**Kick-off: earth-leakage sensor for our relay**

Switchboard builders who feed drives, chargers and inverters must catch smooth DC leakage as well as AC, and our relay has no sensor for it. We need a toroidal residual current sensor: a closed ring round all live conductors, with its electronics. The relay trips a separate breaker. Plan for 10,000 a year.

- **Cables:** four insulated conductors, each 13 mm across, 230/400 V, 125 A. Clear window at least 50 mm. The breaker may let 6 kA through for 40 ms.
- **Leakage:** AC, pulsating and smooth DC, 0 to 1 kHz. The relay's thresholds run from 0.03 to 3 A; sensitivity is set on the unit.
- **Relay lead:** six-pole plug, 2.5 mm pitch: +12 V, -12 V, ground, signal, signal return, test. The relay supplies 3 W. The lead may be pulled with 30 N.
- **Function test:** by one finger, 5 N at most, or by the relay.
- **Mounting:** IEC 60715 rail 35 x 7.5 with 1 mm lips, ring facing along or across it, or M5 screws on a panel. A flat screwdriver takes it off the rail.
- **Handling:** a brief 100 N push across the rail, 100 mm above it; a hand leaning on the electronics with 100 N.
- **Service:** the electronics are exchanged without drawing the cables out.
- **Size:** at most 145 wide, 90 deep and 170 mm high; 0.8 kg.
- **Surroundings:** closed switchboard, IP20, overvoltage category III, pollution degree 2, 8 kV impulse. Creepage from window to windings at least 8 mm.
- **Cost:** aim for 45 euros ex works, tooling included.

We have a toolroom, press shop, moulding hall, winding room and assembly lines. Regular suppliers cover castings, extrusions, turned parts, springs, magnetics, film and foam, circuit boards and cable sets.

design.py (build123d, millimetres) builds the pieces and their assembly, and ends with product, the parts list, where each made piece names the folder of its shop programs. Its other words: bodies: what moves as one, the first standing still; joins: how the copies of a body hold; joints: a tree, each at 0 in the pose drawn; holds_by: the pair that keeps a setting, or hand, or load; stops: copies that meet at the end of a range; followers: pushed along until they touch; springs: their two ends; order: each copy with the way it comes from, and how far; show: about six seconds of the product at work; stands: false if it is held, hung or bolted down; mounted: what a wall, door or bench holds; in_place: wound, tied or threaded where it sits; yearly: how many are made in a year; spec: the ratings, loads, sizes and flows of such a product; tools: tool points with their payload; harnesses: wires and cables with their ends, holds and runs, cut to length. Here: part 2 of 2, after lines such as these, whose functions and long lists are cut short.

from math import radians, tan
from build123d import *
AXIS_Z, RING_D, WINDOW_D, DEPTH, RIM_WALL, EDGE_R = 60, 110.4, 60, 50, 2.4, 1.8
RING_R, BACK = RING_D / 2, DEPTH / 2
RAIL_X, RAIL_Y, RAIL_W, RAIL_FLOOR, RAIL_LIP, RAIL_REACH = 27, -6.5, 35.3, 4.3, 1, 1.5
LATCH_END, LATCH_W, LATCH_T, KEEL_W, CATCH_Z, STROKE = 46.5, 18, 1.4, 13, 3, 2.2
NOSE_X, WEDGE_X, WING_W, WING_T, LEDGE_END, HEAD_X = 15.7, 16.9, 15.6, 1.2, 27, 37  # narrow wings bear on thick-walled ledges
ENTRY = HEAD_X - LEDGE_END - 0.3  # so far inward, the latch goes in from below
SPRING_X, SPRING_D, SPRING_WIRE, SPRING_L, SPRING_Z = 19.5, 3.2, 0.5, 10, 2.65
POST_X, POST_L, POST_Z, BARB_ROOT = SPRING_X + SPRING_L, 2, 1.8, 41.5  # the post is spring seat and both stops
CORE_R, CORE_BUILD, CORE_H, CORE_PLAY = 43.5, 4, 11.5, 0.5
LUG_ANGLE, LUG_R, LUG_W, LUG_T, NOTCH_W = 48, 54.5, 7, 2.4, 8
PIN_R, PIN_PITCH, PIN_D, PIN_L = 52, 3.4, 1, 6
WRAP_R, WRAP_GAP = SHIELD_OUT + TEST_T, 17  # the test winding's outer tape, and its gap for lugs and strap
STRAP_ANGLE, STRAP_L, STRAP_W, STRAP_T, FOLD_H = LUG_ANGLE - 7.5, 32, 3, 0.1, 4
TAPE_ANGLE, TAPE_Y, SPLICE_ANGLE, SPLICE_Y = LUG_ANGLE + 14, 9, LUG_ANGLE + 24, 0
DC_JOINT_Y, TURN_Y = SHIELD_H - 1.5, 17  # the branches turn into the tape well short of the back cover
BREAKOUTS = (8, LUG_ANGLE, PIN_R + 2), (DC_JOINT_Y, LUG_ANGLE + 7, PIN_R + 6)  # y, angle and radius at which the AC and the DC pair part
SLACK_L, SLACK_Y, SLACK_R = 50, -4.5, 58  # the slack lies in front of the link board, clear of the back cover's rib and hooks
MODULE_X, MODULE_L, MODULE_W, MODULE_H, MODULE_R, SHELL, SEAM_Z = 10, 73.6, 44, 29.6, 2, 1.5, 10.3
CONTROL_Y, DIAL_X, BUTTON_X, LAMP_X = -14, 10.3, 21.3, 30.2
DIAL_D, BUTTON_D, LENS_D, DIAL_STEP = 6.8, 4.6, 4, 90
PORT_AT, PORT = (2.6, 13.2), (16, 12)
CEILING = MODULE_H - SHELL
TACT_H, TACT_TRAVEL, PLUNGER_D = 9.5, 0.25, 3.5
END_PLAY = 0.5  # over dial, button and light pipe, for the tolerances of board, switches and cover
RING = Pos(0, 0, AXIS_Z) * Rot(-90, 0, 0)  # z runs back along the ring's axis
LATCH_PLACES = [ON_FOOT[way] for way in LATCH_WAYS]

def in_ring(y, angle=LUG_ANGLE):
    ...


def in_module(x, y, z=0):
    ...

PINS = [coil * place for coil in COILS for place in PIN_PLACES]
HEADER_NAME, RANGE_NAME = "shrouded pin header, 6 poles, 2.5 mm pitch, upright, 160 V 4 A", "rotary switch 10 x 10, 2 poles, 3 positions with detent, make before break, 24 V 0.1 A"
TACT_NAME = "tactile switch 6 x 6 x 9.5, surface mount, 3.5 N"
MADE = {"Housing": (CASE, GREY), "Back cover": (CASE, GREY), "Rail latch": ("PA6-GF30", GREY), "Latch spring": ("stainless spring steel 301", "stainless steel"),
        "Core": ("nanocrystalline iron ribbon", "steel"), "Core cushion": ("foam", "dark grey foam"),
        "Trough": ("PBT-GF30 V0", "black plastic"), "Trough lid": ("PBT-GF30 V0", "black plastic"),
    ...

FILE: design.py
BOUGHT = {"Winding pin": ("collared solder pin 1 x 6, tinned", "brass", "tin", 0.04),
          "Shield strap": ("tinned copper foil tape 3 x 0.1 with conductive adhesive, 40 long", "copper", "tin", 0.1),
          "Link socket": ("pin header, female 1x6, 2.54 mm pitch, 8.5 mm high", "pbt", "black plastic", 0.26),
          "Link header": ("right-angle pin header 1x6, 2.54 mm pitch, posts 7.5 mm, long tails", "brass", "gold", 0.7),
          "Header shroud": (HEADER_NAME, "pa6", "black plastic", 1.2), "Header pins": (HEADER_NAME, "brass", "tin", 0.3),
          "Range switch body": (RANGE_NAME, "pa6", "black plastic", 0.7), "Range switch rotor": (RANGE_NAME, "pom", "white plastic", 0.1),
          "Test switch body": (TACT_NAME, "pa6", "black plastic", 0.25), "Test switch plunger": (TACT_NAME, "pom", "grey plastic", 0.09)}
BACKWARD, FORWARD, UP, DOWN = [0, 1, 0], [0, -1, 0], [0, 0, 1], [0, 0, -1]


def put(copies, way=None, travel=30):
    step = {"put": copies.split(", ")}
    return {**step, "from": way, "travel": travel} if way else step


def coil_steps(n, name):
    return [put(f"Winding pin-{2 * n - 1}, Winding pin-{2 * n}"), put(f"Trough-{n}", FORWARD),
            *[put(f"{piece}-{n}", BACKWARD) for piece in ("Core", "Core cushion", "Trough lid")], {"put": [name], "in_place": "wound"},
            *[put(f"{piece}-{2 * n - k}", way) for piece in ("Insulating cup", "Coil pad", "Shield half") for k, way in ((1, BACKWARD), (0, FORWARD))]]


def on_coil(y, angle, r):
    return (in_ring(y, angle) * Pos(r, 0, 0)).position


def outward(angle):
    return list(on_coil(0, angle, 1) - RING.position)


def soldered(copy, at, way=BACKWARD):
    return {"on": copy, "by": "solder", "at": at, "out": way}


def on_pin(n, y, way):
    return soldered(f"Winding pin-{n}", [PINS[n - 1].position.X, y, PINS[n - 1].position.Z], way)


def taped(angle, bundle_d):  # polyester tape on the outer wrap keeps pull off the solder joints
    return {"by": "tape", "on": "Test winding-1", "at": on_coil(TAPE_Y, angle, WRAP_R + bundle_d / 2), "along": FORWARD}


# The coil harness is the only wiring: the module plugs on board to board, and the relay's lead is the installer's.
# By pole of the plug: net, end, colour and amps. The windings' starts go to AC and SHUNT, so that the channels add
WIRES = (("AC", "ac start.1", "white", 0.01), ("AC_RETURN", "ac finish.1", "blue", 0.01), ("TEST", "test.1", "yellow", 0.04), ("GND", "test.2", "brown", 0.04),
         ("GND", "drain.1", "black", 0.01), ("SHUNT", "dc start.1", "orange", 0.1), ("DRIVE", "dc finish.1", "red", 0.1))
HARNESS = {  # comes crimped in its JST ZHR-7 plug, and is soldered to the coils on the bench
    "name": "Coil harness", "after": "Shield strap-1",
    "ends": {"link": {"board": "Link board-1", "ref": "J2"},
             "ac start": on_pin(1, 0, BACKWARD), "ac finish": on_pin(2, 0, BACKWARD),
             "dc start": on_pin(3, DC_JOINT_Y, UP), "dc finish": on_pin(4, DC_JOINT_Y, UP),  # upward, clear of the back cover
             "test": {**soldered("Test winding-1", on_coil(SPLICE_Y, SPLICE_ANGLE, WRAP_R + 0.4)), "row": outward(SPLICE_ANGLE + 90), "pitch": 3},  # two splices, without their sleeves
             "drain": soldered("Shield strap-1", on_coil(0, STRAP_ANGLE, PIN_R))},
    "holds": {"tape": taped(TAPE_ANGLE, 3.2), "splice tape": taped(SPLICE_ANGLE, 1.7),
              "ac": {"at": on_coil(*BREAKOUTS[0]), "along": BACKWARD}, "dc": {"at": on_coil(*BREAKOUTS[1]), "along": outward(LUG_ANGLE + 90)}},
    "runs": [{"via": ["link", SLACK_L, *[on_coil(SLACK_Y, TAPE_ANGLE + a, SLACK_R) for a in (4, -4)], "tape"], "cover": "sleeve"},  # slack to plug the link board outside the housing
             {"via": ["tape", 23, on_coil(TURN_Y, TAPE_ANGLE - 5, PIN_R + 1), "ac"], "cover": "twisted"}, ["ac", 8, "ac start"], ["ac", 8, "ac finish"], ["ac", 14, "drain"],
             {"via": ["tape", 16, "dc"], "cover": "twisted"}, ["dc", 7, "dc start"], ["dc", 10, "dc finish"],
             {"via": ["tape", 23, on_coil(TURN_Y, TAPE_ANGLE + 5, WRAP_R + 1), "splice tape"], "cover": "twisted"}, ["splice tape", 8, "test"]],
    "wires": [[net, f"link.{pole}", end, f"AWG28 {colour}", amps] for pole, (net, end, colour, amps) in enumerate(WIRES, 1)]}

product = {
    "name": "Type B toroidal residual current sensor, 60 mm",
    "yearly": 10000,
    "pieces": {**{name: {"folder": name.lower().replace(" ", "_"), "material": m, "finish": f} for name, (m, f) in MADE.items()},
               **{name: {"bought": b, "material": m, "finish": f, "grams": g} for name, (b, m, f, g) in BOUGHT.items()}},
    "bodies": {"frame": ["Housing-1"], "front latch": ["Rail latch-1"], "side latch": ["Rail latch-2"], "dial": ["Dial-1", "Range switch rotor-1"],
               "button": ["Test button-1"], "plunger": ["Test switch plunger-1"]},
    "joins": [["Back cover-1", "Housing-1", "snap"], ["Module base-1", "Housing-1", "snap"], ["Module cover-1", "Module base-1", "snap"],
              ["Link socket-1", "Link board-1", "solder"],
              *[[f"Rail latch-{n}", "Housing-1", "snap"] for n in (1, 2)],
              *[["Test winding-1", f"Shield half-{n}", "glue"] for n in (2, 3)],  # wound between layers of tape
              *[[f"Trough lid-{n}", f"Trough-{n}", "glue"] for n in (1, 2)],
              *[[f"Shield half-{a}", f"Shield half-{b}", "glue"] for a, b in ((1, 2), (3, 4), (1, 4))],  # foil tape with conductive adhesive over the seams
              *[["Shield strap-1", f"Shield half-{n}", "glue"] for n in range(1, 5)],  # its own conductive acrylic adhesive
              *[[f"Coil pad-{n}", f"Insulating cup-{n}", "glue"] for n in range(1, 5)],
              *[[f"Stack pad-{n}", "Test winding-1", "glue"] for n in (1, 2)],
              *[[f"Winding pin-{n}", f"Trough-{(n + 1) // 2}", "overmould"] for n in range(1, 5)],
              *[[copy, "Main board-1", "solder"] for copy in ("Link header-1", "Header pins-1", "Range switch body-1", "Test switch body-1")]],
    "joints": [
        *[{"name": name, "type": "slide", "on": "frame", "moves": name, "at": [RAIL_X, RAIL_Y, CATCH_Z], "axis": way, "range": [0, STROKE]}
          for name, way in (("front latch", FORWARD), ("side latch", [1, 0, 0]))],
        {"name": "range", "type": "hinge", "on": "frame", "moves": "dial", "at": in_module(DIAL_X, CONTROL_Y, CEILING).position, "axis": UP,
         "range": [-DIAL_STEP, DIAL_STEP], "holds_by": ["Range switch rotor-1", "Range switch body-1"]},
        *[{"name": name, "type": "slide", "on": "frame", "moves": name, "at": in_module(BUTTON_X, CONTROL_Y, CEILING).position, "axis": DOWN, "range": [top, TACT_TRAVEL]}
          for name, top in (("button", -END_PLAY), ("plunger", 0))]],
    "stops": [*[{"joint": name, "at": at, "between": [f"Rail latch-{n}", "Housing-1"]} for n, name in ((1, "front latch"), (2, "side latch")) for at in (0, STROKE)],
              *[{"joint": "range", "at": at, "between": ["Dial-1", "Module cover-1"]} for at in (-DIAL_STEP, DIAL_STEP)],
              {"joint": "button", "at": -END_PLAY, "between": ["Test button-1", "Module cover-1"]}],
    "springs": [{"copy": f"Latch spring-{n + 1}", "from": [name, (LATCH_PLACES[n] * Pos(SPRING_X, 0, SPRING_Z)).position],
                 "to": ["frame", (LATCH_PLACES[n] * Pos(POST_X, 0, SPRING_Z)).position]} for n, name in enumerate(("front latch", "side latch"))],
    "followers": [{"joint": "plunger", "between": ["Test switch plunger-1", "Test button-1"], "toward": -1}],
    "harnesses": [HARNESS],
    "order": [
        put("Housing-1"),
        *[{"group": f"latch {n}", "steps": [put(f"Rail latch-{n}"), put(f"Latch spring-{n}", UP)]} for n in (1, 2)],
        {"put": ["@latch 1"], "path": [[0, ENTRY, 0], [0, 0, -12]]}, {"put": ["@latch 2"], "path": [[-ENTRY, 0, 0], [0, 0, -12]]},
        {"group": "AC coil", "steps": coil_steps(1, "AC winding-1")}, {"group": "DC coil", "steps": coil_steps(2, "DC winding-1")},
        {"group": "coils", "steps": [put("@AC coil"), put("@DC coil", BACKWARD), {"put": ["Test winding-1"], "in_place": "wound"},
                                     put("Shield strap-1", outward(STRAP_ANGLE)), put("Stack pad-1", FORWARD), put("Stack pad-2", BACKWARD)]},
        put("@coils", BACKWARD, 60),
        {"group": "link", "steps": [put("Link board-1"), put("Link socket-1", FORWARD)]}, put("@link", BACKWARD, 40), put("Back cover-1", BACKWARD),
        {"group": "board", "steps": [put("Main board-1"), put("Link header-1", DOWN), put("Header shroud-1, Header pins-1", UP),
                                     put("Range switch body-1, Range switch rotor-1", UP), put("Test switch body-1, Test switch plunger-1", UP)]},
        {"group": "module", "steps": [put("Module base-1"), put("@board", UP), put("Dial-1, Test button-1, Light pipe-1", UP), put("Module cover-1", UP)]},
        put("@module", FORWARD, 55)],
    "show": [{"light": True, "seconds": 0.5}, {"move": {"front latch": STROKE, "side latch": STROKE}, "seconds": 0.8},
             {"move": {"front latch": 0, "side latch": 0}, "seconds": 0.4}, {"move": {"range": -DIAL_STEP}, "seconds": 0.8}, {"move": {"range": DIAL_STEP}, "seconds": 1.2},
             {"move": {"button": TACT_TRAVEL}, "seconds": 0.6}, {"light": True, "seconds": 1}, {"move": {"button": 0}, "seconds": 0.5}],
    "stands": False, "mounted": ["Housing-1"],
    "spec": {"mates": [["Housing-1", "DIN foot", [RAIL_X, RAIL_Y, RAIL_FLOOR], UP]], "size": [129, 78, 152.5], "grams": 700,
             "volts": 24, "watts": 2.5, "ip": 20, "amps": 125, "hz": 50, "ka": 6, "bil_kv": 8,  # supply of +/-12 V; the rest is for the cables in the window
             "swap": {"pull": UP, "grip": "Housing-1", "release": "side latch", "live": False, "tools": True},
             # brief loads by hand; on a rail, the push on the ring levers on a latch's nose
             "loads": [{"on": "Module cover-1", "newtons": 100, "way": DOWN, "at": in_module(-MODULE_L / 3, 0, MODULE_H).position},
                       {"on": "Housing-1", "newtons": 100, "way": BACKWARD, "at": [0, -BACK, AXIS_Z + CORE_R]},
                       {"on": "Rail latch-1", "newtons": round(100 * (AXIS_Z + CORE_R - RAIL_FLOOR) / RAIL_W), "way": DOWN,
                        "at": (LATCH_PLACES[0] * Pos(WEDGE_X, 0, RAIL_FLOOR - RAIL_LIP)).position},
                       {"on": "Header shroud-1", "newtons": 30, "way": UP, "at": in_module(*PORT_AT, CEILING).position},
                       {"joint": "range", "newton_metres": 0.1}, {"joint": "button", "newtons": 30},
                       *[{"joint": name, "newtons": 50} for name in ("front latch", "side latch")]]},
}
